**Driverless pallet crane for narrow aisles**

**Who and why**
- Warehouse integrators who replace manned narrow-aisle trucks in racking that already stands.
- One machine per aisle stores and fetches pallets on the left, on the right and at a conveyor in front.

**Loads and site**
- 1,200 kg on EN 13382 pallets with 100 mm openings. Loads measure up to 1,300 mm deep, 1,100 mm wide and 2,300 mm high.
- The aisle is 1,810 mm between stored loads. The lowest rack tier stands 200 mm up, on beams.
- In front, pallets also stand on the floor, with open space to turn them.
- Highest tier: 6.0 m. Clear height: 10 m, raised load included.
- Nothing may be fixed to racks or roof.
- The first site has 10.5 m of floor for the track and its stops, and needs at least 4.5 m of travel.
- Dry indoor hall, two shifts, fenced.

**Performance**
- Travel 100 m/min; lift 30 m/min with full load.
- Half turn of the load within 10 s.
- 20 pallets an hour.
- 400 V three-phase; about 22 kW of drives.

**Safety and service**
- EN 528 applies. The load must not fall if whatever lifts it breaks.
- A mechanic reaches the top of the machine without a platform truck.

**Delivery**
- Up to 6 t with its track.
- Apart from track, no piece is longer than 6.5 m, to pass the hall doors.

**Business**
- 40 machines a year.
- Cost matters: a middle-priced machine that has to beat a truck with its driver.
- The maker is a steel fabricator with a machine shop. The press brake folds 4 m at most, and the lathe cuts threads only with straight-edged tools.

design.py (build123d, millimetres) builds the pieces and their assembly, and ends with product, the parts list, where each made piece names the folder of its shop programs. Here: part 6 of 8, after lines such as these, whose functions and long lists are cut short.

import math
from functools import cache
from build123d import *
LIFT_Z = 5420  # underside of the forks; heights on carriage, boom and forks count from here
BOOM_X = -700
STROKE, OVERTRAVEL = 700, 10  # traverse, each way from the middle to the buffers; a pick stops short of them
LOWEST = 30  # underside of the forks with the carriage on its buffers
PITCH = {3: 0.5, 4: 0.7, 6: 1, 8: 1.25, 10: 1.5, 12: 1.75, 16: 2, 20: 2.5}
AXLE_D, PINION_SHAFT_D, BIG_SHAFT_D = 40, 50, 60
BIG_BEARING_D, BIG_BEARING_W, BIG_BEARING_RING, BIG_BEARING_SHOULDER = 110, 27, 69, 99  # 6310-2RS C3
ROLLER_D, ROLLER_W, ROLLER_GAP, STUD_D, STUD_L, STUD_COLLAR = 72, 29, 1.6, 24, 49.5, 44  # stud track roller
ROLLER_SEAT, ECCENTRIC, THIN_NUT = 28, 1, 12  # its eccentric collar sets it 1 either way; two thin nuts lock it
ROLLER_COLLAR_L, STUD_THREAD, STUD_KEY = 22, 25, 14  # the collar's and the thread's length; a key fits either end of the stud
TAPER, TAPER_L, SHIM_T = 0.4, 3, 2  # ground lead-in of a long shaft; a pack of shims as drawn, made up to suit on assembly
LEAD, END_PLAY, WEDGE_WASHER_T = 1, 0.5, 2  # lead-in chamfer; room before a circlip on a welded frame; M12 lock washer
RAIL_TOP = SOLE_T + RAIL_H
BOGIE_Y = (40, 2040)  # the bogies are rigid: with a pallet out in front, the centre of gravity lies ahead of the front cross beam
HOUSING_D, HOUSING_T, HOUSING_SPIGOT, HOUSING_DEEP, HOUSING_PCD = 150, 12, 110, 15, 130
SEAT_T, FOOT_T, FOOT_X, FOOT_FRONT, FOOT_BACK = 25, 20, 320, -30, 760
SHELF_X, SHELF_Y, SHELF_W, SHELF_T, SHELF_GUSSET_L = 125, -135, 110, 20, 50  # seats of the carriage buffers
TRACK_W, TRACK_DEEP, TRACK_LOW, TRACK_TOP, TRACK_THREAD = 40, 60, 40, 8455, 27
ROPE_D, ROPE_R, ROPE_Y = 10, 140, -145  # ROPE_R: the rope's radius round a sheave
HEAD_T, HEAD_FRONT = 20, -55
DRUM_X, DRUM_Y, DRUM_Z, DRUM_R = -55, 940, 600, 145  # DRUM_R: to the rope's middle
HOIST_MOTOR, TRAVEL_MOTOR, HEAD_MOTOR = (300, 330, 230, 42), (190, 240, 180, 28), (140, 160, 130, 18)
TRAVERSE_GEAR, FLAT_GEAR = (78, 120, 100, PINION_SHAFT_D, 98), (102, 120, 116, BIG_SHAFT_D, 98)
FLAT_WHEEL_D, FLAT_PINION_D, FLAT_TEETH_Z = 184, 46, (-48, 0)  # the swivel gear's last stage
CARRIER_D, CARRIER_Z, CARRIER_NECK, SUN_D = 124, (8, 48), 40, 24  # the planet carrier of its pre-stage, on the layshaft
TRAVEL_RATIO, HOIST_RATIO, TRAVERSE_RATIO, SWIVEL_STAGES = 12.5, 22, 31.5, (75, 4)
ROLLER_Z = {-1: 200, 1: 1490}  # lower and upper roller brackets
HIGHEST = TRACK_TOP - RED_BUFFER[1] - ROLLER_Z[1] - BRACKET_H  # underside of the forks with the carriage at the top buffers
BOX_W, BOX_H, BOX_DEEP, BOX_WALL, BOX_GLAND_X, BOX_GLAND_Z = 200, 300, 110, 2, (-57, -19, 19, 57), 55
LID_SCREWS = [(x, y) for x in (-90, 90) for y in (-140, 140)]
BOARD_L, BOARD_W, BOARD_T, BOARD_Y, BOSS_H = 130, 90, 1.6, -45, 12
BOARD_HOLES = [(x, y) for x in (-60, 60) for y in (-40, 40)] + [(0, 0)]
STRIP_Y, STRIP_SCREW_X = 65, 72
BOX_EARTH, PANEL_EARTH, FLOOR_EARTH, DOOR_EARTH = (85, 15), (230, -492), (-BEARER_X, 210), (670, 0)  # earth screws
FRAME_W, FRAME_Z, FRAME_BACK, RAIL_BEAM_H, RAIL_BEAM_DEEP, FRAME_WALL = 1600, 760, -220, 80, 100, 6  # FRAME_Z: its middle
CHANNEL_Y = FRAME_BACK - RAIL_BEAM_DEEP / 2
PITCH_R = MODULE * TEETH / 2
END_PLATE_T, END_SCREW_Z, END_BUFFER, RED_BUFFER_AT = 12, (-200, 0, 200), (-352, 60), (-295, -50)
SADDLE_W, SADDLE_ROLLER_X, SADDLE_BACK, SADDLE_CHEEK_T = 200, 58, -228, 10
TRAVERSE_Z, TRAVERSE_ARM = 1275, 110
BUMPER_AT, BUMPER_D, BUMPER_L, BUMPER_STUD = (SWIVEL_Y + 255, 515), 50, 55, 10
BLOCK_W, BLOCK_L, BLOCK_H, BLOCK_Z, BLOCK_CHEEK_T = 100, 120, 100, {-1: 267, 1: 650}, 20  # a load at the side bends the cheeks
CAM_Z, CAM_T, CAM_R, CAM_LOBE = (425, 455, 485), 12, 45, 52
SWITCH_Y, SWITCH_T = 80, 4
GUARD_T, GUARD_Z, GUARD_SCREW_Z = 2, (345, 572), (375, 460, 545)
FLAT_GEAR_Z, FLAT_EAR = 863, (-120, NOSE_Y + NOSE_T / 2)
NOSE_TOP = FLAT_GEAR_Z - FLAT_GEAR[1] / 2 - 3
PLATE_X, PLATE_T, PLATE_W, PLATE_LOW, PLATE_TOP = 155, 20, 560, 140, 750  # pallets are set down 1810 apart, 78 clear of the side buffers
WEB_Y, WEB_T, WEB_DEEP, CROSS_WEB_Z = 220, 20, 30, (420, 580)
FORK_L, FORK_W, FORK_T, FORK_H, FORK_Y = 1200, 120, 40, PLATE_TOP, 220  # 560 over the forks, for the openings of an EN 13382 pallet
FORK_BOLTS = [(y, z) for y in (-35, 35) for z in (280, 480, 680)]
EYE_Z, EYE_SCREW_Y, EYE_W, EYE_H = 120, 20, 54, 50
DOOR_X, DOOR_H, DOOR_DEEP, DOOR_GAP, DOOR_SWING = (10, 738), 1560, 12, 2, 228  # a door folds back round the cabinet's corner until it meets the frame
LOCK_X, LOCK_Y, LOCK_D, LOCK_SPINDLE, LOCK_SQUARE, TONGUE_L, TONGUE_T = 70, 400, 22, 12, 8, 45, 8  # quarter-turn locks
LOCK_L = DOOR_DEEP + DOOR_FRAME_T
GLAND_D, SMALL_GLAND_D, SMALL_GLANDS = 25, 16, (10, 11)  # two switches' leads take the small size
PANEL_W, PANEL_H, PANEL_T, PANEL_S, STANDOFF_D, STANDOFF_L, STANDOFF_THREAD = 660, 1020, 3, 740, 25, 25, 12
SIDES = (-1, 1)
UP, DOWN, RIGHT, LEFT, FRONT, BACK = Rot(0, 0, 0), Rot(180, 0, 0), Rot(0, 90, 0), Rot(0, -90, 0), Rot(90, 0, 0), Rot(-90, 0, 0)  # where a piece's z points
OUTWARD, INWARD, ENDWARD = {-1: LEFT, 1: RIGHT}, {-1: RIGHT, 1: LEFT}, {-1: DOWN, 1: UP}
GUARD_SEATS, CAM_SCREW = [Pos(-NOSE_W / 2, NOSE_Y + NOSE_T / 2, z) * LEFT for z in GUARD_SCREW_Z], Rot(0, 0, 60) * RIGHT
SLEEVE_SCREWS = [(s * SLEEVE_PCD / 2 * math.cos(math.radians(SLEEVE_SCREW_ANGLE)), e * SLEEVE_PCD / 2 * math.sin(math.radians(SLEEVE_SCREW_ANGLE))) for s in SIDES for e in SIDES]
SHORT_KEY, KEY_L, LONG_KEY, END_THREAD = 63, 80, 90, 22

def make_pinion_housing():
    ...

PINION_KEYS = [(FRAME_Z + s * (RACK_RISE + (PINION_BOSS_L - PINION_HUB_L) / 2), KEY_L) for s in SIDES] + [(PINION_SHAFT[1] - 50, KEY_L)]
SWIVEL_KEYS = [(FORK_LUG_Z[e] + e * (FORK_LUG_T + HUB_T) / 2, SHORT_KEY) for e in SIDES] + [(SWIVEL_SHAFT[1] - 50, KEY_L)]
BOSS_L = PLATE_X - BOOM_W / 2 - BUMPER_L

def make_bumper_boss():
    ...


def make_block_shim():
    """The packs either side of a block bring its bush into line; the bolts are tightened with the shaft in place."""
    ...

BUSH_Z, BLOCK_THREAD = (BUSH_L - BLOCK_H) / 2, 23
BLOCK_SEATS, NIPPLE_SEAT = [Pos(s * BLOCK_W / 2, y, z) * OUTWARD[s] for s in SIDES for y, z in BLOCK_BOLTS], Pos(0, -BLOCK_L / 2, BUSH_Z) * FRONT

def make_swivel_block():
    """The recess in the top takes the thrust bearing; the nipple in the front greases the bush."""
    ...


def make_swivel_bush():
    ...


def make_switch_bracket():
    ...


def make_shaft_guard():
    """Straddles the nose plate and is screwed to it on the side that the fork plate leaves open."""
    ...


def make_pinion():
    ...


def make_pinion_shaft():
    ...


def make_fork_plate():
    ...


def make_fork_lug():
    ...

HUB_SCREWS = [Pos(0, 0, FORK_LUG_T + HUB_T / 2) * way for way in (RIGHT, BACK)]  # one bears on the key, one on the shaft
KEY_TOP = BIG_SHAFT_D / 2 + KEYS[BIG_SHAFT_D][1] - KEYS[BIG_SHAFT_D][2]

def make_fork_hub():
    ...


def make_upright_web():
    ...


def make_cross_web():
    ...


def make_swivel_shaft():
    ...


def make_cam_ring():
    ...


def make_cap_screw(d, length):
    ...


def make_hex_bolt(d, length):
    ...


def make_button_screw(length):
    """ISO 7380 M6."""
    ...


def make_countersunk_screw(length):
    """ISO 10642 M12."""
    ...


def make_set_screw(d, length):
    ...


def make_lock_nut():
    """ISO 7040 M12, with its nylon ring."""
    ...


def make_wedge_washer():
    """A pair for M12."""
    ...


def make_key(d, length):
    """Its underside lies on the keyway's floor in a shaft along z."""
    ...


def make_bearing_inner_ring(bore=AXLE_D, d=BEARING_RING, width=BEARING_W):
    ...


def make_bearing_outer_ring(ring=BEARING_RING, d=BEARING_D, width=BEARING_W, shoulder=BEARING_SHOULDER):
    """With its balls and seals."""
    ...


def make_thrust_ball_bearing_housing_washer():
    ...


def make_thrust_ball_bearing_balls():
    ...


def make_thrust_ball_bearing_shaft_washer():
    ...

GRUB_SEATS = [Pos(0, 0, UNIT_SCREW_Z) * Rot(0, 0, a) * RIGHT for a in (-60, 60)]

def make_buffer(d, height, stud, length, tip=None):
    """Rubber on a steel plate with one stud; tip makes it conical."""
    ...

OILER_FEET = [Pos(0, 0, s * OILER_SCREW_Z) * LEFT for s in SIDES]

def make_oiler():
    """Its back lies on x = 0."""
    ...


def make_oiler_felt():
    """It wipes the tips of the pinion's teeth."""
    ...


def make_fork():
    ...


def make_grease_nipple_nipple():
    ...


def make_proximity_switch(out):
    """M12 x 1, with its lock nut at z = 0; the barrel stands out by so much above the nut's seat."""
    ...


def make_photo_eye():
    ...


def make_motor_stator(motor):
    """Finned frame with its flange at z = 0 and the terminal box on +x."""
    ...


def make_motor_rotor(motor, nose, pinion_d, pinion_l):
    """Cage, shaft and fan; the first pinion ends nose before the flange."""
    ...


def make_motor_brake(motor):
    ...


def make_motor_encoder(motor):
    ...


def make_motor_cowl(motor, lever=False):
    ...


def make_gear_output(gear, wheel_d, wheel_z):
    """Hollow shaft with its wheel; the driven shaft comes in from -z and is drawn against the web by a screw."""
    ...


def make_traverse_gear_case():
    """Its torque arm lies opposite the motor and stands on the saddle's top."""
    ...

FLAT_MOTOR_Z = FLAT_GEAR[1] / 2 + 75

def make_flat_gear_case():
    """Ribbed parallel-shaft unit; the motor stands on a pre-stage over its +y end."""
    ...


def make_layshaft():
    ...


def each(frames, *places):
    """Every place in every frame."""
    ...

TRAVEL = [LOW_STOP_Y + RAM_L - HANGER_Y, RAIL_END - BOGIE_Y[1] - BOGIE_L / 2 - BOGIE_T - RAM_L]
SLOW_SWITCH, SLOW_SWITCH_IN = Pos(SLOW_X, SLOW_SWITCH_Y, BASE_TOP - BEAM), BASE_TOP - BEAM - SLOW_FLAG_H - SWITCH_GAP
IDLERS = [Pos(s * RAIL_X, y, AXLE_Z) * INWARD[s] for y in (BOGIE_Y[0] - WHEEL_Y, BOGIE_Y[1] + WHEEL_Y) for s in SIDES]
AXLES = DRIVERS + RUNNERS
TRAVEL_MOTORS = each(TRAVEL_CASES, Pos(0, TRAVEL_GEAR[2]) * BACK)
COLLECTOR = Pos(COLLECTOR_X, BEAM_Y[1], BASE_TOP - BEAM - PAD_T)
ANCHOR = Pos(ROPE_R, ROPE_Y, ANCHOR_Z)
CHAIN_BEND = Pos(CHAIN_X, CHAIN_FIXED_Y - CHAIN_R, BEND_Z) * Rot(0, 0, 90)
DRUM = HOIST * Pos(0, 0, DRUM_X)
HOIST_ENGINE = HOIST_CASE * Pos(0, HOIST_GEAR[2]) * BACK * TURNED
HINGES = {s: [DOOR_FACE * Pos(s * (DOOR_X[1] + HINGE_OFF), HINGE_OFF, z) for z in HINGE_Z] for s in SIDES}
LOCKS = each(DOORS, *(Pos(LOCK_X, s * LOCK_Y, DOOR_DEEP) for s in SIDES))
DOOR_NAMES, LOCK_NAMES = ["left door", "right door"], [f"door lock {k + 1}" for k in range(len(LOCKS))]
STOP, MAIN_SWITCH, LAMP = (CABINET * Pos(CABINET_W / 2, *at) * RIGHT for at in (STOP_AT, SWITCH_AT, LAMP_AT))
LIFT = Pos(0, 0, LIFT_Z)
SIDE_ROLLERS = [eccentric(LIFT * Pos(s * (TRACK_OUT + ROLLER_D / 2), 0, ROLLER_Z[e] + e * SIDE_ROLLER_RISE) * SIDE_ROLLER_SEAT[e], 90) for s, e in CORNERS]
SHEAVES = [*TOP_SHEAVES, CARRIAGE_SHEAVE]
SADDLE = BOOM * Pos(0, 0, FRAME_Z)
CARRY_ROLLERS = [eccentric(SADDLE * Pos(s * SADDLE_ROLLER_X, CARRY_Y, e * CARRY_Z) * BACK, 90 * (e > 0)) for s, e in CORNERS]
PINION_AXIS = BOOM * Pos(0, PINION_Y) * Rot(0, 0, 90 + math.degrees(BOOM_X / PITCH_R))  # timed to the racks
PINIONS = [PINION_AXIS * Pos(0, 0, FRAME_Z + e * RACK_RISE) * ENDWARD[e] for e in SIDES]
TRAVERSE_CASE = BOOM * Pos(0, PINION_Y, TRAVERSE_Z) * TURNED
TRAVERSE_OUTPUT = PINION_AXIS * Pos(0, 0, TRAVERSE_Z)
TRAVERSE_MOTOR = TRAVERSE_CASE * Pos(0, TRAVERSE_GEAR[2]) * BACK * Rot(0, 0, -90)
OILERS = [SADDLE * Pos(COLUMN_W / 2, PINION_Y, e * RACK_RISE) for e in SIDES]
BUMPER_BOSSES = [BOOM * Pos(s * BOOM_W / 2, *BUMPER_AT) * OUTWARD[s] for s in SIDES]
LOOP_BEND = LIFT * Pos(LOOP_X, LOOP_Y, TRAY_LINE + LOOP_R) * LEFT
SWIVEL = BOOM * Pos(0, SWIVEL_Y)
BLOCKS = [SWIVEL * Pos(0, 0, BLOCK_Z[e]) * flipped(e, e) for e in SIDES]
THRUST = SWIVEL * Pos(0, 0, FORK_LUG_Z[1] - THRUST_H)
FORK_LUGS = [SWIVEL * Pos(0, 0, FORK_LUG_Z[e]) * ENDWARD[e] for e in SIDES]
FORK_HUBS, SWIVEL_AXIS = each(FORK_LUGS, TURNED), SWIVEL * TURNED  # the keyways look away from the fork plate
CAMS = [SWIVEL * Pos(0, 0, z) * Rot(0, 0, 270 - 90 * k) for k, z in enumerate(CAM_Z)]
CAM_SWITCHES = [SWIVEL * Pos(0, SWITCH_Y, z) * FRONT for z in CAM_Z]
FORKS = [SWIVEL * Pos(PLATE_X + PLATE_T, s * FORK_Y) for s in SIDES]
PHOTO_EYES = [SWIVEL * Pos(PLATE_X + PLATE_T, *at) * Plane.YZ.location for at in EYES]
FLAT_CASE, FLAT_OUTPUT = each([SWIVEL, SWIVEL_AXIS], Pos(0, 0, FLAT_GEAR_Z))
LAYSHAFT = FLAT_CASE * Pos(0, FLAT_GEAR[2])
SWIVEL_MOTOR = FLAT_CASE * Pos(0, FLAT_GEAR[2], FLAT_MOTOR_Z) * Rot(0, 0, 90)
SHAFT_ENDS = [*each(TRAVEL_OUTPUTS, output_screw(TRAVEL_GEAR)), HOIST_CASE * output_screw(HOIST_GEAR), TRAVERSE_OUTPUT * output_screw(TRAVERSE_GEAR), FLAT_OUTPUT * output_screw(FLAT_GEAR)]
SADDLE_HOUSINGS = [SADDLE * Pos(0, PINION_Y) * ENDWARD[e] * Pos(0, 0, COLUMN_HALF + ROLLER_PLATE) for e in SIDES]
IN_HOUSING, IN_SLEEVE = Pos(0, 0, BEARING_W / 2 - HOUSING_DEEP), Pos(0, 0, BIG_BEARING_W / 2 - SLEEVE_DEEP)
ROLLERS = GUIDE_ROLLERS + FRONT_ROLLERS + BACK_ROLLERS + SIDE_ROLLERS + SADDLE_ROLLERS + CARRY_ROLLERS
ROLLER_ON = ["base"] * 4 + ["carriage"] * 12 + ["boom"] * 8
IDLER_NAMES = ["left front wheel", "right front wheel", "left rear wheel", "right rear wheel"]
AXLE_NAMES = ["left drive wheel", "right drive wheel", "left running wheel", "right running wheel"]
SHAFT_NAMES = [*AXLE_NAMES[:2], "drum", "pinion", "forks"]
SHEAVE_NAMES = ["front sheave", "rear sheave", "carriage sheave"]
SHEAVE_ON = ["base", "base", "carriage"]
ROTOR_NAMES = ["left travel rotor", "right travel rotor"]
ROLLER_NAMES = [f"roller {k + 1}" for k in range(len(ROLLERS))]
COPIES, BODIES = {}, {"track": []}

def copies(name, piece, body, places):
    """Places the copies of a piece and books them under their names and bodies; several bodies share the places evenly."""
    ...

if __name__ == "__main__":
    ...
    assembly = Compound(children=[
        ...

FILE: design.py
        *copies("Switch bracket", make_switch_bracket(), "boom", [SWIVEL * Pos(0, 0, CAM_Z[1])]),  # Switch bracket
        *copies("Bumper boss", make_bumper_boss(), "boom", BUMPER_BOSSES),  # Bumper boss
        *copies("Swivel bumper", make_buffer(BUMPER_D, BUMPER_L, 8, BUMPER_STUD, 24), "boom", each(BUMPER_BOSSES, Pos(0, 0, BOSS_L))),  # Swivel bumper
        # traverse drive
        *copies("Pinion shaft", make_pinion_shaft(), "pinion", [PINION_AXIS]),  # Pinion shaft
        *copies("Pinion", make_pinion(), "pinion", PINIONS),  # Pinion
        *copies("Pinion key", make_key(PINION_SHAFT_D, KEY_L), "pinion", [PINION_AXIS * Pos(0, 0, z) for z, _ in PINION_KEYS[:2]]),  # Pinion key
        *copies("Pinion housing", make_pinion_housing(), "boom", SADDLE_HOUSINGS),  # Pinion housing
        *copies("Pinion bearing outer ring", make_bearing_outer_ring(BIG_BEARING_RING, BIG_BEARING_D, BIG_BEARING_W, BIG_BEARING_SHOULDER), "boom", each(SADDLE_HOUSINGS, IN_SLEEVE)),  # Pinion bearing outer ring
        *copies("Pinion bearing inner ring", make_bearing_inner_ring(PINION_SHAFT_D, BIG_BEARING_RING, BIG_BEARING_W), "pinion", each(SADDLE_HOUSINGS, IN_SLEEVE)),  # Pinion bearing inner ring
        *copies("Housing screw", make_cap_screw(10, 25), "boom", each(SADDLE_HOUSINGS, *(Pos(*at, HOUSING_T) for at in SLEEVE_SCREWS))),  # Housing screw
        *copies("Oiler", make_oiler(), "boom", OILERS),  # Oiler
        *copies("Oiler felt", make_oiler_felt(), "boom", OILERS),  # Oiler felt
        *copies("Oiler screw", make_button_screw(20), "boom", each(each(OILERS, *OILER_FEET), Pos(0, 0, -SADDLE_CHEEK_T) * DOWN)),  # Oiler screw
        *copies("Traverse key", make_key(PINION_SHAFT_D, KEY_L), "pinion", [PINION_AXIS * Pos(0, 0, PINION_KEYS[2][0])]),  # Traverse key
        *copies("Traverse gear case", make_traverse_gear_case(), "boom", [TRAVERSE_CASE]),  # Traverse gear case
        *copies("Traverse gear output", make_gear_output(TRAVERSE_GEAR, 136, (15, 40)), "pinion", [TRAVERSE_OUTPUT]),  # Traverse gear output
        *copies("Traverse motor stator", make_motor_stator(HEAD_MOTOR), "boom", [TRAVERSE_MOTOR]),  # Traverse motor stator
        *copies("Traverse motor rotor", make_motor_rotor(HEAD_MOTOR, 58, 28, 26), "traverse rotor", [TRAVERSE_MOTOR]),  # Traverse motor rotor
        *copies("Traverse brake", make_motor_brake(HEAD_MOTOR), "boom", [TRAVERSE_MOTOR]),  # Traverse brake
        *copies("Traverse encoder", make_motor_encoder(HEAD_MOTOR), "boom", [TRAVERSE_MOTOR]),  # Traverse encoder
        *copies("Traverse motor cowl", make_motor_cowl(HEAD_MOTOR), "boom", [TRAVERSE_MOTOR]),  # Traverse motor cowl
        *copies("Traverse torque screw", make_cap_screw(10, 75), "boom", [TRAVERSE_CASE * Pos(0, -TRAVERSE_ARM, 15 - TRAVERSE_GEAR[1] / 2)]),  # Traverse torque screw
        # swivel
        *copies("Swivel block", make_swivel_block(), "boom", BLOCKS),  # Swivel block
        *copies("Block shim", make_block_shim(), "boom", each(BLOCKS, *(Pos(s * (BLOCK_W + SHIM_T) / 2, 0) for s in SIDES))),  # Block shim
        *copies("Swivel bush", make_swivel_bush(), "boom", each(BLOCKS, Pos(0, 0, BUSH_Z))),  # Swivel bush
        *copies("Grease nipple", make_grease_nipple_nipple(), "boom", each(BLOCKS, NIPPLE_SEAT)),  # Grease nipple
        *copies("Block bolt", make_hex_bolt(16, 40), "boom", each(each(BLOCKS, *BLOCK_SEATS), Pos(0, 0, SHIM_T + BLOCK_CHEEK_T))),  # Block bolt
        *copies("Thrust housing washer", make_thrust_ball_bearing_housing_washer(), "boom", [THRUST]),  # Thrust housing washer
        *copies("Thrust balls", make_thrust_ball_bearing_balls(), "boom", [THRUST]),  # Thrust balls
        *copies("Thrust shaft washer", make_thrust_ball_bearing_shaft_washer(), "forks", [THRUST]),  # Thrust shaft washer
        *copies("Position switch", make_proximity_switch(SWITCH_Y - CAM_LOBE - 2), "boom", CAM_SWITCHES),  # Position switch
        *copies("Shaft guard", make_shaft_guard(), "boom", [SWIVEL]),  # Shaft guard
        *copies("Guard screw", make_button_screw(10), "boom", [SWIVEL * Pos(-GUARD_T, 0) * seat for seat in GUARD_SEATS]),  # Guard screw
        *copies("Swivel shaft", make_swivel_shaft(), "forks", [SWIVEL_AXIS]),  # Swivel shaft
        *copies("Swivel key", make_key(BIG_SHAFT_D, SHORT_KEY), "forks", [SWIVEL_AXIS * Pos(0, 0, z) for z, _ in SWIVEL_KEYS[:2]]),  # Swivel key
        *copies("Swivel gear key", make_key(BIG_SHAFT_D, KEY_L), "forks", [SWIVEL_AXIS * Pos(0, 0, SWIVEL_KEYS[2][0])]),  # Swivel gear key
        *copies("Cam ring", make_cam_ring(), "forks", CAMS),  # Cam ring
        *copies("Cam set screw", make_set_screw(6, 12), "forks", each(CAMS, CAM_SCREW * Pos(0, 0, BIG_SHAFT_D / 2 + 12))),  # Cam set screw
        *copies("Swivel gear case", make_flat_gear_case(), "boom", [FLAT_CASE]),  # Swivel gear case
        *copies("Swivel gear output", make_gear_output(FLAT_GEAR, FLAT_WHEEL_D, FLAT_TEETH_Z), "forks", [FLAT_OUTPUT]),  # Swivel gear output
        *copies("Swivel layshaft", make_layshaft(), "layshaft", [LAYSHAFT]),  # Swivel layshaft
        *copies("Swivel motor stator", make_motor_stator(HEAD_MOTOR), "boom", [SWIVEL_MOTOR]),  # Swivel motor stator
        *copies("Swivel motor rotor", make_motor_rotor(HEAD_MOTOR, FLAT_MOTOR_Z - 12, SUN_D, 30), "swivel rotor", [SWIVEL_MOTOR]),  # Swivel motor rotor
        *copies("Swivel brake", make_motor_brake(HEAD_MOTOR), "boom", [SWIVEL_MOTOR]),  # Swivel brake
        *copies("Swivel encoder", make_motor_encoder(HEAD_MOTOR), "boom", [SWIVEL_MOTOR]),  # Swivel encoder
        *copies("Swivel motor cowl", make_motor_cowl(HEAD_MOTOR), "boom", [SWIVEL_MOTOR]),  # Swivel motor cowl
        *copies("Swivel torque screw", make_cap_screw(10, 30), "boom", [SWIVEL * Pos(*FLAT_EAR, NOSE_TOP + 15)]),  # Swivel torque screw
        # each gear unit is drawn on to its shaft
        *copies("Wedge lock washer", make_wedge_washer(), SHAFT_NAMES, SHAFT_ENDS),  # Wedge lock washer
        *copies("Shaft end screw", make_cap_screw(12, 30), SHAFT_NAMES, each(SHAFT_ENDS, Pos(0, 0, WEDGE_WASHER_T))),  # Shaft end screw
        # fork carrier
        *copies("Fork plate", make_fork_plate(), "forks", [SWIVEL * Pos(PLATE_X, 0)]),  # Fork plate
        *copies("Fork lug", make_fork_lug(), "forks", FORK_LUGS),  # Fork lug
        *copies("Fork hub", make_fork_hub(), "forks", FORK_HUBS),  # Fork hub
        *copies("Hub set screw", make_set_screw(12, 35), "forks", each(FORK_HUBS, *(seat * Pos(0, 0, r + 35) for seat, r in zip(HUB_SCREWS, (KEY_TOP, BIG_SHAFT_D / 2))))),  # Hub set screw
        *copies("Upright web", make_upright_web(), "forks", [SWIVEL * Pos(PLATE_X, s * WEB_Y) for s in SIDES]),  # Upright web
        *copies("Cross web", make_cross_web(), "forks", [SWIVEL * Pos(PLATE_X, 0, z) for z in CROSS_WEB_Z]),  # Cross web
        *copies("Fork", make_fork(), "forks", FORKS),  # Fork
        *copies("Fork screw", make_countersunk_screw(80), "forks", each(FORKS, *(Pos(FORK_T, y, z) * RIGHT for y, z in FORK_BOLTS))),  # Fork screw
        *copies("Fork nut", make_lock_nut(), "forks", each(FORKS, *(Pos(-PLATE_T, y, z) * LEFT for y, z in FORK_BOLTS))),  # Fork nut
        *copies("Photo eye", make_photo_eye(), "forks", PHOTO_EYES),  # Photo eye
        *copies("Eye screw", make_cap_screw(4, 30), "forks", each(PHOTO_EYES, *(Pos(s * EYE_SCREW_Y, 0, 25) for s in SIDES))),  # Eye screw
    ])

    # ============================================================ what each piece is
    ORANGE, YELLOW, GREY, DARK, BLACK = "#e4532a paint", "#f9b414 paint", "#7d868a paint", "blackened steel", "black rubber"
    S355, C45, SHEET, SHAFTING = "structural steel S355", "steel C45", "steel DC01", "hardened shaft steel"  # the shafting is ground h6 bar of tempered 42CrMo4

    def made(material, finish, *names, folder=None):
        return {name: {"folder": folder or name.lower().replace(" ", "_"), "material": material, "finish": finish} for name in names}

    def standard(code, *names, finish="zinc steel"):
        return {name: {"bought": code, "finish": finish} for name in names}

    def bought(name, what, material, finish, grams, *threads):
        return {name: {"bought": what, "material": material, "finish": finish, "grams": grams, **({"threads": list(threads)} if threads else {})}}

    def point(frame, *at):
        return [round(v, 3) for v in (frame * Pos(*at or (0, 0, 0))).position]

    def way(frame, *along):
        return [round(v, 5) for v in (frame * Pos(*along or (0, 0, 1))).position - frame.position]

    def thread(male, d, z0, z1, pitch=None, at=UP):
        return {"male": male, "d": d, "pitch": pitch or PITCH[d], "from": point(at, 0, 0, z0), "to": point(at, 0, 0, z1)}

    def gearmotor(axis, what, *kilos):
        parts = {"gear case": ("cast iron", GREY), "gear output": ("case-hardening steel 16MnCr5", "steel"), "motor stator": ("aluminium", GREY), "motor rotor": ("steel", "steel"),
                 "brake": ("steel", DARK), "encoder": ("aluminium", "black plastic"), "motor cowl": ("steel", GREY), "layshaft": ("case-hardening steel 16MnCr5", "steel")}
        return {f"{axis} {part}": {"bought": what, "material": material, "finish": finish, "grams": 1000 * kg} for (part, (material, finish)), kg in zip(parts.items(), kilos)}

    BEARING, STUD_ROLLER, THRUST_BEARING = "ball bearing 6208-2RS C3, 40 x 80 x 18", "stud track roller 72 x 29, sealed, stud M24 x 1.5, eccentric collar 28", "thrust ball bearing 51112, 60 x 85 x 17"
    UCF, ENCLOSURE = "square flange bearing for a 60 shaft, cast housing, insert with two grub screws", "terminal enclosure 300 x 200 x 114, IP65, with lid and eight glands"
    BIG_BEARING, OILER, PICK_UP = "ball bearing 6310-2RS C3, 50 x 110 x 27", "gear oiler with a felt wiper", "current collector, 4-pole, 400 V 60 A, with a sprung floating arm"
    SAFE_SWITCH, SAFE_INPUTS = "safety inductive switch M12 x 1, 24 V, two tested outputs, range 8", "with safe torque off and safe brake control"
    E_STOP, ISOLATOR = "emergency stop button 22 mm, twist release, 2 NC", "main switch 63 A 400 V, 3-pole, 22 mm mounting"
    QUARTER_TURN = "quarter-turn lock M22 x 1.5 with wing knob, IP65, with a detent at each end of its 90 degrees"
    PIECES = {
        **made(S355, "#6b6f72 paint", "Sole plate", "End stop foot", "End stop face", "End stop rib", "Low stop face"),
        **made(S355, ORANGE, "Buffer hanger", "Cross beam", "Spine", "Bogie side", "Inner bogie side", "Bogie lid", "Bogie web", "Bogie front", "Bogie rear", "Rail sweeper", "Guide plate", "Bearer", "Mast seat",
               "Hoist plate", "Drum stand", "Buffer shelf", "Torque lug", "Sensor pad", "Lower brace lug", "Claw", "Mast foot", "Mast shell", "Diaphragm", "Mast front", "Foot gusset", "Mast cap",
               "Transport bar", "Transport stub", "Brace seat", "Upper brace lug", "Box pad", "Limit flag", "Brace", "Head plate", "Head pedestal", "Head cheek", "Anchor lug",
               "Drum barrel", "Drum disc", "Drum hub", "Standoff", "Hoist bracket", "Switch tab", "Lower mast shell", "Lower mast front", "Splice seat", "Splice flange", "Splice gusset", "Ladder arm", "Ladder rest",
               "Head end", "Keeper lug", "Resistor post", "Front cross beam", "Plinth face", "Plinth web", "Plinth cheek", "Shelf gusset"),

        **made("mild steel S235", ORANGE, "Wheel cover", "Drum hood", "Door frame", "Mullion", "Door stiffener"),
        **made("galvanised steel DX51D", "zinc steel", "Rack shim", "Block shim"),
        **made("mild steel S235", "#6b6f72 paint", "Slow down flag"),
        **made(S355, YELLOW, "Carriage gusset", folder="gusset"),
        **made("mild steel S235", "#ecebe8 paint", "Rib"),
        **made(S355, "#dcdee0 paint", "Track cap"),
        **made(S355, "bright steel", "Roller channel"),
        **made("alloy steel 42CrMo4", "bright steel", "Lift track", "Lower lift track"),  # tempered to 300 HB
        **made("wear steel 450 HB", "steel", "Wear strip"),
        **made("acetal (POM)", "black plastic", "Chain slipper"),
        **made(SHEET, ORANGE, "Cabinet shell", "Cabinet left side", "Cabinet right side", "Cabinet door"),
        **made("galvanised steel DX51D", "zinc steel", "Mounting plate"),
        **made(S355, YELLOW, "Upright", "Upright cap", "Carriage sill", "Carriage tie", "Sheave plate", "Rope keeper", "Frame pad", "Chain arm", "Roller bracket", "Side roller lug", "Long bracket rib", "Short bracket rib",
               "Apron", "Shield post", "Lower roller bracket", "Lower bracket rib", "Roller arm", "Stop bar",
               "Rack beam", "Inner post", "End post", "Mid rail", "Upper stay", "Lower stay", "Frame end", "Column", "Saddle top", "Saddle bottom", "Carrying plate", "Saddle cheek", "Chain driver",
               "Boom side", "Boom floor", "Boom roof", "Nose plate", "Block cheek", "Fork plate", "Fork lug", "Fork hub", "Upright web", "Cross web", "Bumper boss"),
        **made("mild steel S235", YELLOW, "Chain tray", "Switch bracket", "Shaft guard", "Sheave shield"),
        **made("alloy steel 42CrMo4", "#d9a521 paint", "Idle wheel", "Live wheel"),
        **made(C45, YELLOW, "Sheave"),
        **made(C45, "zinc steel", "Bearing housing", "Pinion housing", "Trip rod"),
        **made(S355, "zinc steel", "Short spacer", "Long spacer", "Cam ring", "Roller washer", "Track packer"),
        **made("alloy steel 42CrMo4", "steel", "Wheel pin", "Sheave pin", "Brace pin", "Drive axle", "Live axle", "Pinion"),
        **made(SHAFTING, "bright steel", "Drum shaft", "Pinion shaft", "Swivel shaft"),
        **made(C45, "steel", "Rack"),  # flanks and roots are induction-hardened to 52 HRC, and those of the pinions to 54
        **made(C45, DARK, "Swivel block"),
        **made("phosphor bronze", "bronze", "Swivel bush"),
        **made("FR4", "green", "Sensor board"),
        # screws from M8 up are class 10.9, tightened to torque; those without a lock nut or lock washer get thread locker
        **standard("ISO4017 M12x20", "Levelling screw"),
        **standard("ISO4017 M12x35", "Claw bolt"),
        **standard("ISO4017 M16x40", "Block bolt", "Torque bolt", "Track screw"),
        **standard("ISO4017 M20x45", "Foot bolt"),
        **standard("ISO7089 M20", "Foot washer"),
        **standard("ISO4762 M3x8", "Board screw"),
        **standard("ISO4762 M4x8", "Loop screw"),
        **standard("ISO4762 M4x12", "Lid screw", "Strip screw"),
        **standard("ISO4762 M4x20", "Clip screw"),
        **standard("ISO4762 M4x30", "Eye screw"),
        **standard("ISO4762 M6x25", "Slipper screw"),
        **standard("ISO4762 M8x12", "Mounting screw", "Cabinet screw"),
        **standard("ISO4762 M8x16", "Chain screw", "Pad screw", "Hood screw"),
        **standard("ISO4762 M8x20", "Frame end screw", "Sprocket screw"),
        **standard("ISO4762 M8x70", "Ladder screw"),
        **standard("ISO4762 M10x25", "Housing screw", "Clamp screw", "Rack screw", "Governor screw"),
        **standard("ISO4762 M10x30", "Swivel torque screw"),
        **standard("ISO4762 M10x75", "Traverse torque screw"),
        **standard("ISO4762 M12x30", "Buffer screw", "Shaft end screw"),
        **standard("ISO4762 M12x35", "Bracket screw", "Roller arm screw", "Catch screw"),
        **standard("ISO4762 M12x110", "Keeper bolt"),
        **standard("ISO4762 M16x25", "Frame screw", finish=DARK),
        **standard("ISO4762 M16x40", "Hoist screw", "Head screw", "Bearing unit screw"),
        **standard("ISO7380 M6x10", "Box screw", "Guard screw", "Earth screw", "Panel screw", "Resistor screw", "Wheel cover screw", "Shield screw", "Tongue screw"),
        **standard("ISO7380 M6x20", "Oiler screw"),
        **standard("ISO10642 M12x80", "Fork screw"),
        **standard("ISO4026 M6x12", "Cam set screw", finish=DARK),
        **standard("ISO4026 M10x10", "Grub screw", finish=DARK),
        **standard("ISO4026 M12x20", "Drum set screw", finish=DARK),
        **standard("ISO4026 M12x35", "Hub set screw", finish=DARK),
        **standard("ISO4032 M6", "Earth nut"),
        **standard("ISO7040 M12", "Fork nut", "Keeper nut"),
        **standard("ISO2338 12x40", "Track dowel", "Rack dowel", finish="ground steel"),
        **standard("ISO4035 M24x1.5", "Roller nut"),
        **standard("CLINCH M6", "Clinch nut"),
        **bought("Floor rail", "rolled section HEB 100, EN 10365, 9 m", S355, "steel", 183600),
        **bought("Conductor rail", "shrouded conductor rail, 4-pole, 400 V 60 A, IP2X, 6 m, on feet", "PVC with copper conductors", "#3d6b45 plastic", 15000),
        **bought("Current collector", PICK_UP, "PA6", "black plastic", 400),
        **bought("Collector arm", PICK_UP, "PA6", "black plastic", 500),
        **bought("Drive chain", "roller chain 10B-1, ISO 606, 120 links with a connecting link", "steel", DARK, 1800),
        **bought("Sprocket", "plate wheel for 10B-1 chain, ISO 606, 34 teeth, supplied bored 100 with four holes on a circle of 120", C45, "steel", 880),
        **bought("Ladder", "fixed ladder 400 wide, EN ISO 14122-4, 3.64 m, with fall-arrest rail", "aluminium", "aluminium", 12000),
        **bought("Door seal", "self-adhesive door seal 12 x 14, soft EPDM foam, 4.4 m", "foam", BLACK, 100),
        **bought("Frame knuckle", "frame half of a weld-on cabinet hinge 13 x 80", "mild steel S235", ORANGE, 30),
        **bought("Door knuckle", "door half of a weld-on cabinet hinge 13 x 80", "mild steel S235", ORANGE, 30),
        **bought("Hinge pin", "drive-in pin 8 x 60 of a weld-on cabinet hinge", "steel", "zinc steel", 26),
        **bought("Door lock", QUARTER_TURN, "zinc", "black paint", 45, thread(True, LOCK_D, 0, -LOCK_L, 1.5)),
        **bought("Lock knob", QUARTER_TURN, "zinc", "black paint", 60, thread(False, 6, 0.5 - LOCK_L - TONGUE_T, 0.5 - LOCK_L - TONGUE_T + STANDOFF_THREAD)),
        **bought("Lock tongue", "ramped cam 45 long for a quarter-turn lock, square hole 8", "steel", "zinc steel", 95),
        **bought("Door lock nut", "thin nut M22 x 1.5 for a quarter-turn lock", "steel", "zinc steel", 12, thread(False, LOCK_D, 0, 6, 1.5)),
        **bought("Oiler", OILER, "aluminium", "aluminium", 120, *(thread(False, 6, 0, STANDOFF_THREAD, at=foot) for foot in OILER_FEET)),
        **bought("Oiler felt", OILER, "felt", "grey felt", 5),
        **bought("Large buffer", "rubber bump stop 100 x 60, stud M16", "rubber on a steel plate", BLACK, 750, thread(True, 16, 0, -SHELF_T)),
        **bought("Top buffer", "rubber bump stop 50 x 30, stud M10", "rubber on a steel plate", BLACK, 110, thread(True, 10, 0, -END_PLATE_T)),
        **bought("Side buffer", "polyurethane bump stop 50 x 15, stud M10", "polyurethane on a steel plate", "red plastic", 80, thread(True, 10, 0, -END_PLATE_T)),
        **bought("Traverse buffer", "cellular polyurethane buffer 40 x 40, stud M8, stroke 25", "polyurethane on a steel plate", BLACK, 60, thread(True, 8, 0, -END_PLATE_T)),
        **bought("Swivel bumper", "conical rubber bump stop 50 x 55, stud M8", "rubber on a steel plate", BLACK, 120, thread(True, 8, 0, -BUMPER_STUD)),
        **bought("Hydraulic buffer", "hydraulic crane buffer 45 x 280, stroke 100, 2.5 kJ", "steel", DARK, 3000),
        **bought("Rangefinder", "laser rangefinder 24 V 5 W, 100 m", "aluminium", "#2457b8 paint", 1200),
        **bought("Data link", "infrared data transceiver 24 V 5 W", "aluminium", "#2457b8 paint", 1000),
        **bought("Bearing inner ring", BEARING, "bearing steel 100Cr6", "bright steel", 120),
        **bought("Bearing outer ring", BEARING, "bearing steel 100Cr6", "bright steel", 250),
        **bought("Pinion bearing inner ring", BIG_BEARING, "bearing steel 100Cr6", "bright steel", 340),
        **bought("Pinion bearing outer ring", BIG_BEARING, "bearing steel 100Cr6", "bright steel", 740),
        **bought("Roller stud", STUD_ROLLER, "bearing steel 100Cr6", "bright steel", 480, thread(True, STUD_D, STUD_THREAD - STUD_L, -STUD_L, 1.5)),
        **bought("Roller ring", STUD_ROLLER, "bearing steel 100Cr6", "steel", 560),
        **bought("Thrust housing washer", THRUST_BEARING, "bearing steel 100Cr6", "ground steel", 107),
        **bought("Thrust balls", THRUST_BEARING, "bearing steel 100Cr6", "bright steel", 73),
        **bought("Thrust shaft washer", THRUST_BEARING, "bearing steel 100Cr6", "ground steel", 110),
        **bought("Bearing unit housing", UCF, "cast iron", GREY, 3825),
        **bought("Bearing unit ring", UCF, "bearing steel 100Cr6", "bright steel", 675, *(thread(False, 10, BIG_SHAFT_D / 2, 37.5, at=seat) for seat in GRUB_SEATS)),
        **bought("Circlip", "shaft circlip DIN 471 40 x 1.75, groove 37.5 x 1.85", "spring steel", DARK, 6),
        **bought("Small circlip", "shaft circlip DIN 471 25 x 1.2, groove 23.9 x 1.3", "spring steel", DARK, 2),
        **bought("Travel key", "parallel key DIN6885 A 12 x 8 x 63", C45, "bright steel", 45),
        **bought("Wheel key", "parallel key DIN6885 A 12 x 8 x 80", C45, "bright steel", 58),
        **{name: {"bought": "parallel key DIN6885 A 14 x 9 x 80", "material": C45, "finish": "bright steel", "grams": 76} for name in ("Pinion key", "Traverse key")},
        **bought("Drum key", "parallel key DIN6885 A 18 x 11 x 90", C45, "bright steel", 134),
        **bought("Swivel key", "parallel key DIN6885 A 18 x 11 x 63", C45, "bright steel", 92),
        **bought("Swivel gear key", "parallel key DIN6885 A 18 x 11 x 80", C45, "bright steel", 118),
        **bought("Wedge lock washer", "wedge lock washer pair M12, 13 x 19.5 x 2", "steel", "zinc steel", 2.3),
        **bought("Cable clip", "split cable clamp for four cables of 10", "PP", "black plastic", 20),
        **bought("Grease nipple", "grease nipple M6, DIN 71412 A, straight", "steel", "zinc steel", 3, thread(True, 6, 0, -5.5)),
        **bought("Rope anchor", "wedge socket for 10 mm rope with load cell, 30 kN, 24 V", "steel", "#dcdee0 paint", 6500),
        **bought("Rope clamp", "drum rope clamp for 10 mm rope", "steel", "zinc steel", 300),
        **bought("Rope tensioner", "rope tensioner M12 for 6 mm rope", "steel", "zinc steel", 1200, thread(True, 12, 0, 2 - FOOT_T)),
        **bought("Rope terminal", "swaged stud terminal M12 for 6 mm rope", "steel", "zinc steel", 80, thread(True, 12, 0, 2 - HEAD_T)),
        **bought("Governor", "overspeed governor with safety switch, trips at 0.85 m/s", "steel", GREY, 6000),
        **bought("Left safety catch", "wedge safety gear for a 60 mm track, 25 kN, left-hand", "steel", DARK, 8500),
        **bought("Right safety catch", "wedge safety gear for a 60 mm track, 25 kN, right-hand", "steel", DARK, 8500),
        **bought("Chain end", "end bracket of a cable chain 54 x 56, 4.2 m long", "PA6-GF30", "black plastic", 120),
        **bought("Chain bend", "cable chain 54 x 56, bend radius 140, 4.2 m long: the seven links in its loop", "PA6-GF30", "black plastic", 350),
        **bought("Loop end", "end bracket of a cable chain 38 x 36, 1.25 m long", "PA6-GF30", "black plastic", 25),
        **bought("Loop bend", "cable chain 38 x 36, bend radius 110, 1.25 m long: the seven links in its loop", "PA6-GF30", "black plastic", 155),
        **bought("Fork", "forged bolt-on fork 1200 x 120 x 40", "alloy steel 42CrMo4", "#1f2022 paint", 61000),
        **bought("Limit switch", "inductive proximity switch M12 x 1, 24 V PNP, range 8", "brass", "nickel", 30, thread(True, 12, 0, -20, 1)),
        **bought("Final limit switch", SAFE_SWITCH, "brass", "nickel", 30, thread(True, 12, 0, -20, 1)),
        **bought("Slow down switch", SAFE_SWITCH, "brass", "nickel", 30, thread(True, 12, 0, -SLOW_SWITCH_IN, 1)),
        **bought("Position switch", "inductive proximity switch M12 x 1, 24 V PNP, range 4", "brass", "nickel", 30, thread(True, 12, 0, -24, 1)),
        **bought("Photo eye", "laser distance sensor 24 V 2 W", "zinc", "red plastic", 120),
        **gearmotor("Travel", "bevel gearbox 12.5:1, hollow shaft 40, with motor 3 kW 400 V 1430 rpm, 20 N m brake and encoder", 20, 6, 17, 8, 6, 0.5, 1),
        **gearmotor("Hoist", "bevel gearbox 22:1, hollow shaft 60, with motor 15 kW 400 V 1460 rpm, 200 N m brake and encoder", 62, 20, 66, 31, 20, 0.6, 2.8),
        **gearmotor("Traverse", "bevel gearbox 31.5:1, hollow shaft 50, with motor 0.75 kW 400 V 1400 rpm, 10 N m brake and absolute encoder", 9, 3, 6, 2.6, 2.4, 0.4, 0.5),
        **gearmotor("Swivel", "parallel-shaft gearbox with planetary pre-stage, 300:1, hollow shaft 60, with motor 0.37 kW 400 V 1380 rpm, 2.5 N m brake and encoder", 19, 10, 5.5, 2.4, 2, 0.4, 0.5, 4),
        **bought("Hoist inverter", f"frequency inverter 400 V 15 kW 32 A, fan-cooled, {SAFE_INPUTS}", "aluminium and PC", "#3a3d40 plastic", 8500),
        **bought("Travel inverter", f"frequency inverter 400 V 7.5 kW 16 A, fan-cooled, {SAFE_INPUTS}", "aluminium and PC", "#3a3d40 plastic", 5500),
        **bought("Head inverter", f"frequency inverter 400 V 0.75 kW 2.4 A, {SAFE_INPUTS}", "aluminium and PC", "#3a3d40 plastic", 2400),
        **bought("DIN rail", "top-hat rail EN 60715, 35 x 7.5", "steel", "zinc steel", 190),
        **bought("Circuit breaker", "circuit breaker 400 V 50 A, 3-pole, snaps on a DIN rail", "PA6", "white plastic", 380),
        **bought("Control breaker", "circuit breaker 400 V 6 A, 2-pole, snaps on a DIN rail", "PA6", "white plastic", 250),
        **bought("Contactor", "contactor 400 V 50 A, coil 24 V, snaps on a DIN rail", "PA6", "grey plastic", 900),
        **bought("Terminal row", "row of 3-pole fuse terminals 400 V (40, 20, 6 and 6 A) and earth terminals, snaps on a DIN rail", "PA6", "grey plastic", 900),
        **bought("Power supply", "power supply 400 V to 24 V 10 A, snaps on a DIN rail", "aluminium", "aluminium", 1100),
        **bought("Controller", "PLC 24 V with encoder and digital modules, snaps on a DIN rail", "PC", "#55636b plastic", 900),
        **bought("Safety controller", "safety controller 24 V, category 3, with speed and load monitors, snaps on a DIN rail", "PC", "yellow plastic", 400),
        **bought("Filter fan", "snap-in filter fan 24 V 5 W, 150 x 150", "ABS", "#26282a plastic", 450),
        **bought("Outlet filter", "snap-in outlet filter 150 x 150", "ABS", "#26282a plastic", 200),
        **bought("Brake resistor", "braking resistor 27 ohm 5 kW in a steel case, with thermal switch", "steel", "#c9cbcc paint", 12000),
        **bought("Cable gland", "cable gland M25 x 1.5, nylon, IP68", "PA6", "light grey plastic", 19, thread(True, GLAND_D, 0, -10, 1.5)),
        **bought("Gland nut", "gland locknut M25 x 1.5", "PA6", "light grey plastic", 3, thread(False, GLAND_D, 0, 6, 1.5)),
        **bought("Small gland", "cable gland M16 x 1.5, nylon, IP68", "PA6", "light grey plastic", 7, thread(True, SMALL_GLAND_D, 0, -10, 1.5)),
        **bought("Small gland nut", "gland locknut M16 x 1.5", "PA6", "light grey plastic", 1.5, thread(False, SMALL_GLAND_D, 0, 5, 1.5)),
        **bought("Slipper washer", "large washer ISO 7093 M6, 6.4 x 18 x 1.6", "steel", "zinc steel", 2.8),
        **bought("Stop collar", E_STOP, "PA6", "yellow plastic", 20, thread(True, 22, 0, -14, 1.5)),
        **bought("Stop button", E_STOP, "PA6", "red plastic", 14),
        **bought("Stop contacts", "contact block for a 22 mm button, 2 NC, 24 V", "PA6", "grey plastic", 32, thread(False, 22, 0, -16, 1.5)),
        **bought("Main switch collar", ISOLATOR, "PA6", "yellow plastic", 25, thread(True, 22, 0, -14, 1.5)),
        **bought("Main switch knob", ISOLATOR, "PA6", "red plastic", 20),
        **bought("Main switch contacts", "switch body 63 A 400 V, 3-pole", "PA6", "black plastic", 190, thread(False, 22, 0, -16, 1.5)),
        **bought("Signal lamp", "signal lamp 22 mm, LED, 24 V", "PC", "green plastic", 20, thread(True, 22, 0, -14, 1.5)),
        **bought("Lamp nut", "panel nut M22 x 1.5", "PA6", "black plastic", 3, thread(False, 22, 0, 6, 1.5)),
        **bought("Junction box", ENCLOSURE, "aluminium", ORANGE, 1500, *(thread(False, 4, BOX_DEEP, BOX_DEEP - 14, at=Pos(*at)) for at in LID_SCREWS),
                 *(thread(False, 3, BOSS_H, BOX_WALL, at=Pos(x, BOARD_Y + y)) for x, y in BOARD_HOLES), *(thread(False, 4, BOSS_H, BOX_WALL, at=Pos(s * STRIP_SCREW_X, STRIP_Y)) for s in SIDES),
                 thread(False, 6, BOSS_H, BOX_WALL, at=Pos(*BOX_EARTH))),
        **bought("Earth lock washer", "serrated lock washer DIN 6798 A6", "spring steel", "zinc steel", 0.3),
        **bought("Earth lug", "ring lug DIN 46234, M6, 6 mm2, crimped on the earth wire", "copper", "tin", 3),
        **bought("Junction lid", "lid of a terminal enclosure 300 x 200, with its foamed-in gasket", "aluminium", ORANGE, 600),
        **bought("Terminal strip", "terminal strip, 16 three-tier terminals, 4 mm2, 450 V", "PA6", "grey plastic", 300),
    }
    for name in ("Circlip", "Small circlip"):
        PIECES[name]["flexible"] = True

    # ============================================================ joins
    BODY_OF = {label: body for body, labels in BODIES.items() for label in labels}
    PLACED = {label: copy for family in COPIES.values() for label, copy in family.items()}
    EXTENT = {label: copy.bounding_box(optimal=False) for label, copy in PLACED.items()}

    def touch(a, b, gap=0.3):
        near = all(p <= q + gap for one, other in ((a, b), (b, a)) for p, q in zip(EXTENT[one].min, EXTENT[other].max))
        return near and PLACED[a].distance_to(PLACED[b]) <= gap

    def joined(how, name, *others):
        """Each copy of a piece with those copies of the others that it meets within its body."""
        return [[a, b, how] for other in others for a in COPIES[name] for b in COPIES[other] if (name != other or a < b) and BODY_OF[a] == BODY_OF[b] and touch(a, b)]

    # MAG fillet welds; the mast's long seams and the two lengths of its upper section are butt-welded
    # open cut edges that are too long for the tumbler and the mill are broken 0.3 by hand, as the welds are dressed for painting
    WELDS = [("Sole plate", "Floor rail"), ("End stop face", "End stop foot"), ("End stop rib", "End stop foot", "End stop face"), ("Low stop face", "End stop foot"),
             ("Front cross beam", "Spine", "Inner bogie side", "Mast seat", "Torque lug", "Plinth web", "Plinth cheek"), ("Plinth face", "Plinth web", "Plinth cheek", "Mast seat", "Buffer shelf", "Shelf gusset"),
             ("Spine", "Cross beam"), ("Inner bogie side", "Cross beam", "Bogie lid"), ("Bogie side", "Bogie lid"),
             *((name, "Bogie side", "Inner bogie side", "Bogie lid") for name in ("Bogie web", "Bogie front", "Bogie rear", "Rail sweeper")),
             ("Guide plate", "Bogie side", "Inner bogie side"), ("Bearer", "Cross beam"), ("Mast seat", "Plinth cheek", "Spine"), ("Hoist plate", "Spine"), ("Hoist bracket", "Spine", "Hoist plate"), ("Drum stand", "Hoist plate"), ("Buffer hanger", "Cross beam"),
             ("Shelf gusset", "Buffer shelf"), ("Sensor pad", "Cross beam", "Inner bogie side"), ("Lower brace lug", "Cross beam"), ("Switch tab", "Cross beam"),
             ("Lower mast shell", "Mast foot", "Splice seat", "Diaphragm", "Foot gusset", "Transport bar", "Limit flag", "Ladder arm"), ("Lower mast front", "Mast foot", "Splice seat", "Rib"),
             ("Splice gusset", "Lower mast front", "Mast foot", "Splice seat"), ("Foot gusset", "Mast foot"), ("Ladder rest", "Ladder arm"),
             ("Mast shell", "Splice flange", "Mast cap"), ("Diaphragm", "Mast shell"), ("Mast front", "Mast front", "Splice flange"), ("Rib", "Mast front"), ("Ladder arm", "Mast shell"),
             ("Track cap", "Lift track"), ("Transport bar", "Mast shell"), ("Transport stub", "Mast shell"), ("Brace seat", "Mast shell"),
             ("Upper brace lug", "Brace seat"), ("Box pad", "Mast shell"), ("Limit flag", "Mast shell"),
             ("Head pedestal", "Head plate", "Head cheek"), ("Head cheek", "Head end", "Keeper lug"), ("Anchor lug", "Head plate"), ("Drum disc", "Drum barrel", "Drum hub"),
             ("Cabinet shell", "Cabinet left side", "Cabinet right side", "Standoff", "Resistor post"), ("Door frame", "Cabinet shell", "Cabinet left side", "Cabinet right side", "Mullion", "Frame knuckle"),
             ("Cabinet door", "Door stiffener", "Door knuckle"),
             ("Upright", "Upright cap", "Carriage sill", "Carriage tie", "Sheave plate", "Frame pad", "Chain arm"), ("Sheave plate", "Rope keeper", "Shield post"), ("Carriage gusset", "Upright", "Carriage tie"), ("Apron", "Upright", "Carriage sill"),
             ("Roller bracket", "Side roller lug", "Long bracket rib", "Short bracket rib"), ("Lower roller bracket", "Side roller lug", "Lower bracket rib"), ("Side roller lug", "Long bracket rib", "Short bracket rib", "Lower bracket rib"),
             ("Rack beam", "Inner post", "End post", "Upper stay", "Lower stay", "Roller channel", "Wear strip"), ("Mid rail", "Inner post", "End post", "Upper stay", "Lower stay"), ("Chain tray", "Inner post", "End post"),
             ("Column", "Saddle top", "Saddle bottom", "Saddle cheek", "Boom side", "Boom floor", "Boom roof"), ("Carrying plate", "Stop bar", "Chain driver"), ("Saddle cheek", "Carrying plate", "Saddle top", "Saddle bottom"),
             ("Boom side", "Boom floor", "Boom roof", "Bumper boss"), ("Nose plate", "Boom side", "Block cheek", "Switch bracket"),
             ("Fork plate", "Fork lug", "Upright web", "Cross web"), ("Fork lug", "Fork hub", "Upright web")]
    JOINS = [join for names in WELDS for join in joined("weld", *names)]
    JOINS += [[f"Mast shell-{a}", f"Mast shell-{b}", "weld"] for a, b in ((1, 2), (3, 4), (1, 3), (2, 4))] + [[f"Mast shell-{k}", f"Mast front-{(k + 1) // 2}", "weld"] for k in range(1, 5)]
    JOINS += [[a, b, "weld"] for a, b in (("Lower mast shell-1", "Lower mast shell-2"), ("Lower mast shell-1", "Lower mast front-1"), ("Lower mast shell-2", "Lower mast front-1"))]
    JOINS += joined("press", "Bearing outer ring", "Idle wheel", "Sheave", "Bearing housing") + joined("press", "Bearing inner ring", "Drive axle", "Live axle")
    # the pinions are shrunk on at 190 C, on the bench; h6 shafting gives a bearing no grip, so the rings beside them are set in retaining compound
    JOINS += joined("press", "Pinion shaft", "Pinion") + joined("glue", "Pinion shaft", "Pinion bearing inner ring") + joined("press", "Pinion bearing outer ring", "Pinion housing")
    JOINS += joined("press", "Track dowel", "Lower lift track") + joined("press", "Rack dowel", "Rack") + joined("press", "Swivel bush", "Swivel block") + joined("press", "Clinch nut", "Mounting plate")
    JOINS += joined("rests", "Thrust housing washer", "Swivel block") + joined("glue", "Door seal", "Cabinet door") + joined("press", "Hinge pin", "Frame knuckle")
    JOINS += joined("snap", "DIN rail", "Circuit breaker", "Control breaker", "Contactor", "Terminal row", "Power supply", "Controller", "Safety controller")
    JOINS += [join for vent in ("Filter fan", "Outlet filter") for join in joined("snap", vent, "Cabinet left side", "Cabinet right side")]

    # ============================================================ axes
    def hinge(body, on, frame):
        return {"name": body, "type": "hinge", "on": on, "moves": body, "at": point(frame), "axis": way(frame)}

    def one(name, body):
        return next(label for label in COPIES[name] if BODY_OF[label] == body)

    def rolling(body, name, drive, *tracks):
        wheel = one(name, body)
        return {"follows": body, "drive": drive, "friction": True, "between": [next(label for track in tracks for label in COPIES[track] if touch(wheel, label)), wheel]}

    def geared(body, drive, ratio, first, second):
        return {"follows": body, "drive": drive, "ratio": ratio, "between": [one(first, body), second], "unit": True}

    JOINTS = [
        {"name": "travel", "type": "slide", "on": "track", "moves": "base", "at": [0, sum(BOGIE_Y) / 2, RAIL_TOP], "axis": [0, 1, 0], "range": TRAVEL},
        {"name": "lift", "type": "slide", "on": "base", "moves": "carriage", "at": point(LIFT, 0, TRACK_DEEP / 2, sum(ROLLER_Z.values()) / 2), "axis": [0, 0, 1],
         "range": [LOWEST - LIFT_Z, HIGHEST - LIFT_Z], "after": {"traverse": -BOOM_X, "swivel": -90}},  # the floor is reached with the forks to the front
        {"name": "traverse", "type": "slide", "on": "carriage", "moves": "boom", "at": point(SADDLE, 0, CHANNEL_Y, 0), "axis": [1, 0, 0], "range": [-STROKE - BOOM_X, STROKE - BOOM_X]},
        {"name": "swivel", "type": "hinge", "on": "boom", "moves": "forks", "at": point(SWIVEL, 0, 0, CAM_Z[1]), "axis": [0, 0, 1], "range": [-180, 0]},
        *(hinge(body, "base", frame) for body, frame in zip(IDLER_NAMES + AXLE_NAMES + ROTOR_NAMES, IDLERS + AXLES + TRAVEL_MOTORS)),
        *(hinge(body, on, frame) for body, on, frame in zip(SHEAVE_NAMES + ROLLER_NAMES, SHEAVE_ON + ROLLER_ON, SHEAVES + each(ROLLERS, Pos(0, 0, ROLLER_GAP + ROLLER_W / 2)))),
        hinge("drum", "base", DRUM), hinge("hoist rotor", "base", HOIST_ENGINE), {**hinge("rope anchor", "base", ANCHOR * RIGHT), "slack": True},
        hinge("pinion", "boom", PINION_AXIS * Pos(0, 0, FRAME_Z)), hinge("traverse rotor", "boom", TRAVERSE_MOTOR),
        hinge("layshaft", "boom", LAYSHAFT), hinge("swivel rotor", "boom", SWIVEL_MOTOR),
        # each cable chain's loop goes half as far as its moving end: the lift's hangs free between its two runs, the traverse's rolls along its tray
        {"name": "chain loop", "type": "slide", "on": "base", "moves": "chain loop", "at": point(CHAIN_BEND), "axis": [0, 0, 1], "range": [(z - LIFT_Z) / 2 for z in (LOWEST, HIGHEST)]},
        {"name": "traverse loop", "type": "slide", "on": "carriage", "moves": "traverse loop", "at": point(LOOP_BEND), "axis": [1, 0, 0], "range": [(s * STROKE - BOOM_X) / 2 for s in SIDES], "lifts_off": True},
        {**hinge("collector arm", "base", COLLECTOR), "range": [-6, 0], "holds_by": ["Collector arm-1", "Current collector-1"]},
        {**hinge("stop button", "base", STOP * DOWN), "type": "slide", "range": [0, 5], "holds_by": ["Stop button-1", "Stop collar-1"]},
        {**hinge("main switch", "base", MAIN_SWITCH), "range": [0, 90], "holds_by": ["Main switch knob-1", "Main switch collar-1"]},
        *({**hinge(door, "base", HINGES[s][0] * ENDWARD[-s]), "range": [0, DOOR_SWING], "after": dict.fromkeys(LOCK_NAMES[2 * k:2 * k + 2], 90)} for k, (s, door) in enumerate(zip(SIDES, DOOR_NAMES))),
        *({**hinge(lock, DOOR_NAMES[k // 2], LOCKS[k]), "range": [0, 90], "holds_by": [f"Lock knob-{k + 1}", f"Door lock-{k + 1}"]} for k, lock in enumerate(LOCK_NAMES)),
    ]
    PER_MM = 180 / math.pi  # degrees a millimetre at radius 1
    COUPLES = [
        *(rolling(body, "Idle wheel", "travel", "Floor rail") for body in IDLER_NAMES[2:]),
        *({"follows": body, "drive": drive, "between": [one("Sprocket", body), one("Sprocket", drive)], "belt": chain} for body, drive, chain in zip(IDLER_NAMES, AXLE_NAMES, COPIES["Drive chain"])),
        *(rolling(body, "Live wheel", "travel", "Floor rail") for body in AXLE_NAMES),
        *(rolling(body, "Roller ring", {"base": "travel", "carriage": "lift", "boom": "traverse"}[on], "Floor rail", "Lift track", "Roller channel", "Wear strip")
          for body, on, frame in zip(ROLLER_NAMES, ROLLER_ON, ROLLERS) if frame not in CARRY_ROLLERS[1::2]),
        *(geared(rotor, wheel, TRAVEL_RATIO, "Travel motor rotor", one("Travel gear output", wheel)) for rotor, wheel in zip(ROTOR_NAMES, AXLE_NAMES)),
        {"follows": "drum", "drive": "lift", "ratio": 2 * PER_MM / DRUM_R, "cable": True},
        {"follows": "front sheave", "drive": "lift", "ratio": -2 * PER_MM / ROPE_R, "cable": True},
        {"follows": "rear sheave", "drive": "lift", "ratio": -2 * PER_MM / ROPE_R, "cable": True},
        {"follows": "carriage sheave", "drive": "lift", "ratio": PER_MM / ROPE_R, "cable": True},
        {"follows": "chain loop", "drive": "lift", "ratio": 0.5, "cable": True},
        {"follows": "traverse loop", "drive": "traverse", "ratio": 0.5, "cable": True},
        geared("hoist rotor", "drum", HOIST_RATIO, "Hoist motor rotor", "Hoist gear output-1"),
        {"follows": "pinion", "drive": "traverse", "ratio": PER_MM / PITCH_R, "between": ["Pinion-2", "Rack-2"]},
        geared("traverse rotor", "pinion", TRAVERSE_RATIO, "Traverse motor rotor", "Traverse gear output-1"),
        geared("layshaft", "swivel", -SWIVEL_STAGES[1], "Swivel layshaft", "Swivel gear output-1"),
        geared("swivel rotor", "layshaft", SWIVEL_STAGES[0], "Swivel motor rotor", "Swivel layshaft-1"),
    ]

    # ============================================================ order of assembly
    ABOVE, BELOW, AHEAD, BEHIND, PORT, STARBOARD = (0, 0, 1), (0, 0, -1), (0, -1, 0), (0, 1, 0), (-1, 0, 0), (1, 0, 0)

    def own(*along):
        """A direction in each copy's own frame."""
        return lambda label: way(PLACED[label].location, *along)

    def outboard(label):
        return STARBOARD if EXTENT[label].center().X > 0 else PORT

    HEAD, TAIL, RADIAL = own(0, 0, 1), own(0, 0, -1), own(1, 0, 0)

    def no(name, *numbers):
        return [f"{name}-{k}" for k in numbers]

    def of(name, *bodies):
        return [label for label in COPIES[name] if BODY_OF[label] in bodies]

    def at(name, frame, reach):
        """The copies whose origin lies within reach of a frame's."""
        return [label for label in COPIES[name] if (PLACED[label].location.position - frame.position).length <= reach]

    def put(what, side, travel):
        """Steps for copies that don't touch each other: one for each direction that they come from."""
        sides = {}
        for label in COPIES[what] if isinstance(what, str) else what:
            sides.setdefault(tuple(side(label) if callable(side) else side), []).append(label)
        return [{"put": labels, "from": list(side), "travel": travel} for side, labels in sides.items()]

    def start(*labels):
        return [{"put": list(labels)}]

    def unit(labels, *moves):
        """The parts of a bought unit, or a group, with its moves from its place outward."""
        return [{"put": labels, "path": [[round(v, 3) for v in move] for move in moves]}]

    def by(side, travel, label=None):
        return [travel * v for v in (side(label) if callable(side) else side)]

    def group(name, steps, *moves):
        return [{"group": name, "steps": steps}, *unit([f"@{name}"], *moves)]

    def bearing(frame, side, kind="Bearing"):
        return unit(at(f"{kind} outer ring", frame, 1) + at(f"{kind} inner ring", frame, 1), by(way(frame, 0, 0, side), 40))

    def housing(frame, travel, name="Bearing housing", seat=IN_HOUSING, kind="Bearing", flange=HOUSING_D):
        label, = at(name, frame, 1)
        return group(label.lower(), start(label) + bearing(frame * seat, -1, kind), by(way(frame), travel)) + put(at("Housing screw", frame, flange / 2), HEAD, 40)

    def on_bearings(label, frame, seats, spacer):
        """A wheel or sheave with its two bearings and the ring between them."""
        return start(label) + bearing(frame * seats[0], -1) + put(at(spacer, frame, 1), way(frame), 90) + bearing(frame * seats[1], 1)

    def rollers(*frames):
        steps = []
        for frame in frames:
            k = ROLLERS.index(frame) + 1
            steps += unit(no("Roller stud", k) + no("Roller ring", k), by(way(frame), 52), *([by(outboard, 100, f"Roller stud-{k}")] if frame in SIDE_ROLLERS else []))
            for label, run in zip(no("Roller washer", k) + no("Roller nut", 2 * k - 1, 2 * k), (30, 26, 26 - THIN_NUT)):
                steps += unit([label], by(HEAD, run, label), *([[0, 0, (SADDLE.position.Z - frame.position.Z) / 2], by(PORT, 250)] if frame in CARRY_ROLLERS else []))
        return steps

    def drive(axis, *moves, k=1):
        return unit([f"{name}-{k}" for name, piece in PIECES.items() if piece.get("bought") == PIECES[f"{axis} gear case"]["bought"]], *moves)

    def bogie(k):
        ends = no("Bogie front", k) if k <= 2 else no("Bogie rear", k - 2)
        steps = start(f"Bogie lid-{k}") + put(no("Bogie side", k) + no("Inner bogie side", k), BELOW, 50) + put(no("Bogie web", k), BELOW, 250) + put(ends, own(0, -1, 0), 50) + put(no("Rail sweeper", k), own(0, 1, 0), 50)
        return group(f"bogie {k}", steps + (put(no("Guide plate", k // 2), BELOW, 50) if k % 2 == 0 else []), by(outboard, 100, f"Bogie lid-{k}"))

    def sprocket(body):
        return put(of("Sprocket", body), HEAD, 20) + put(of("Sprocket screw", body), HEAD, 30)
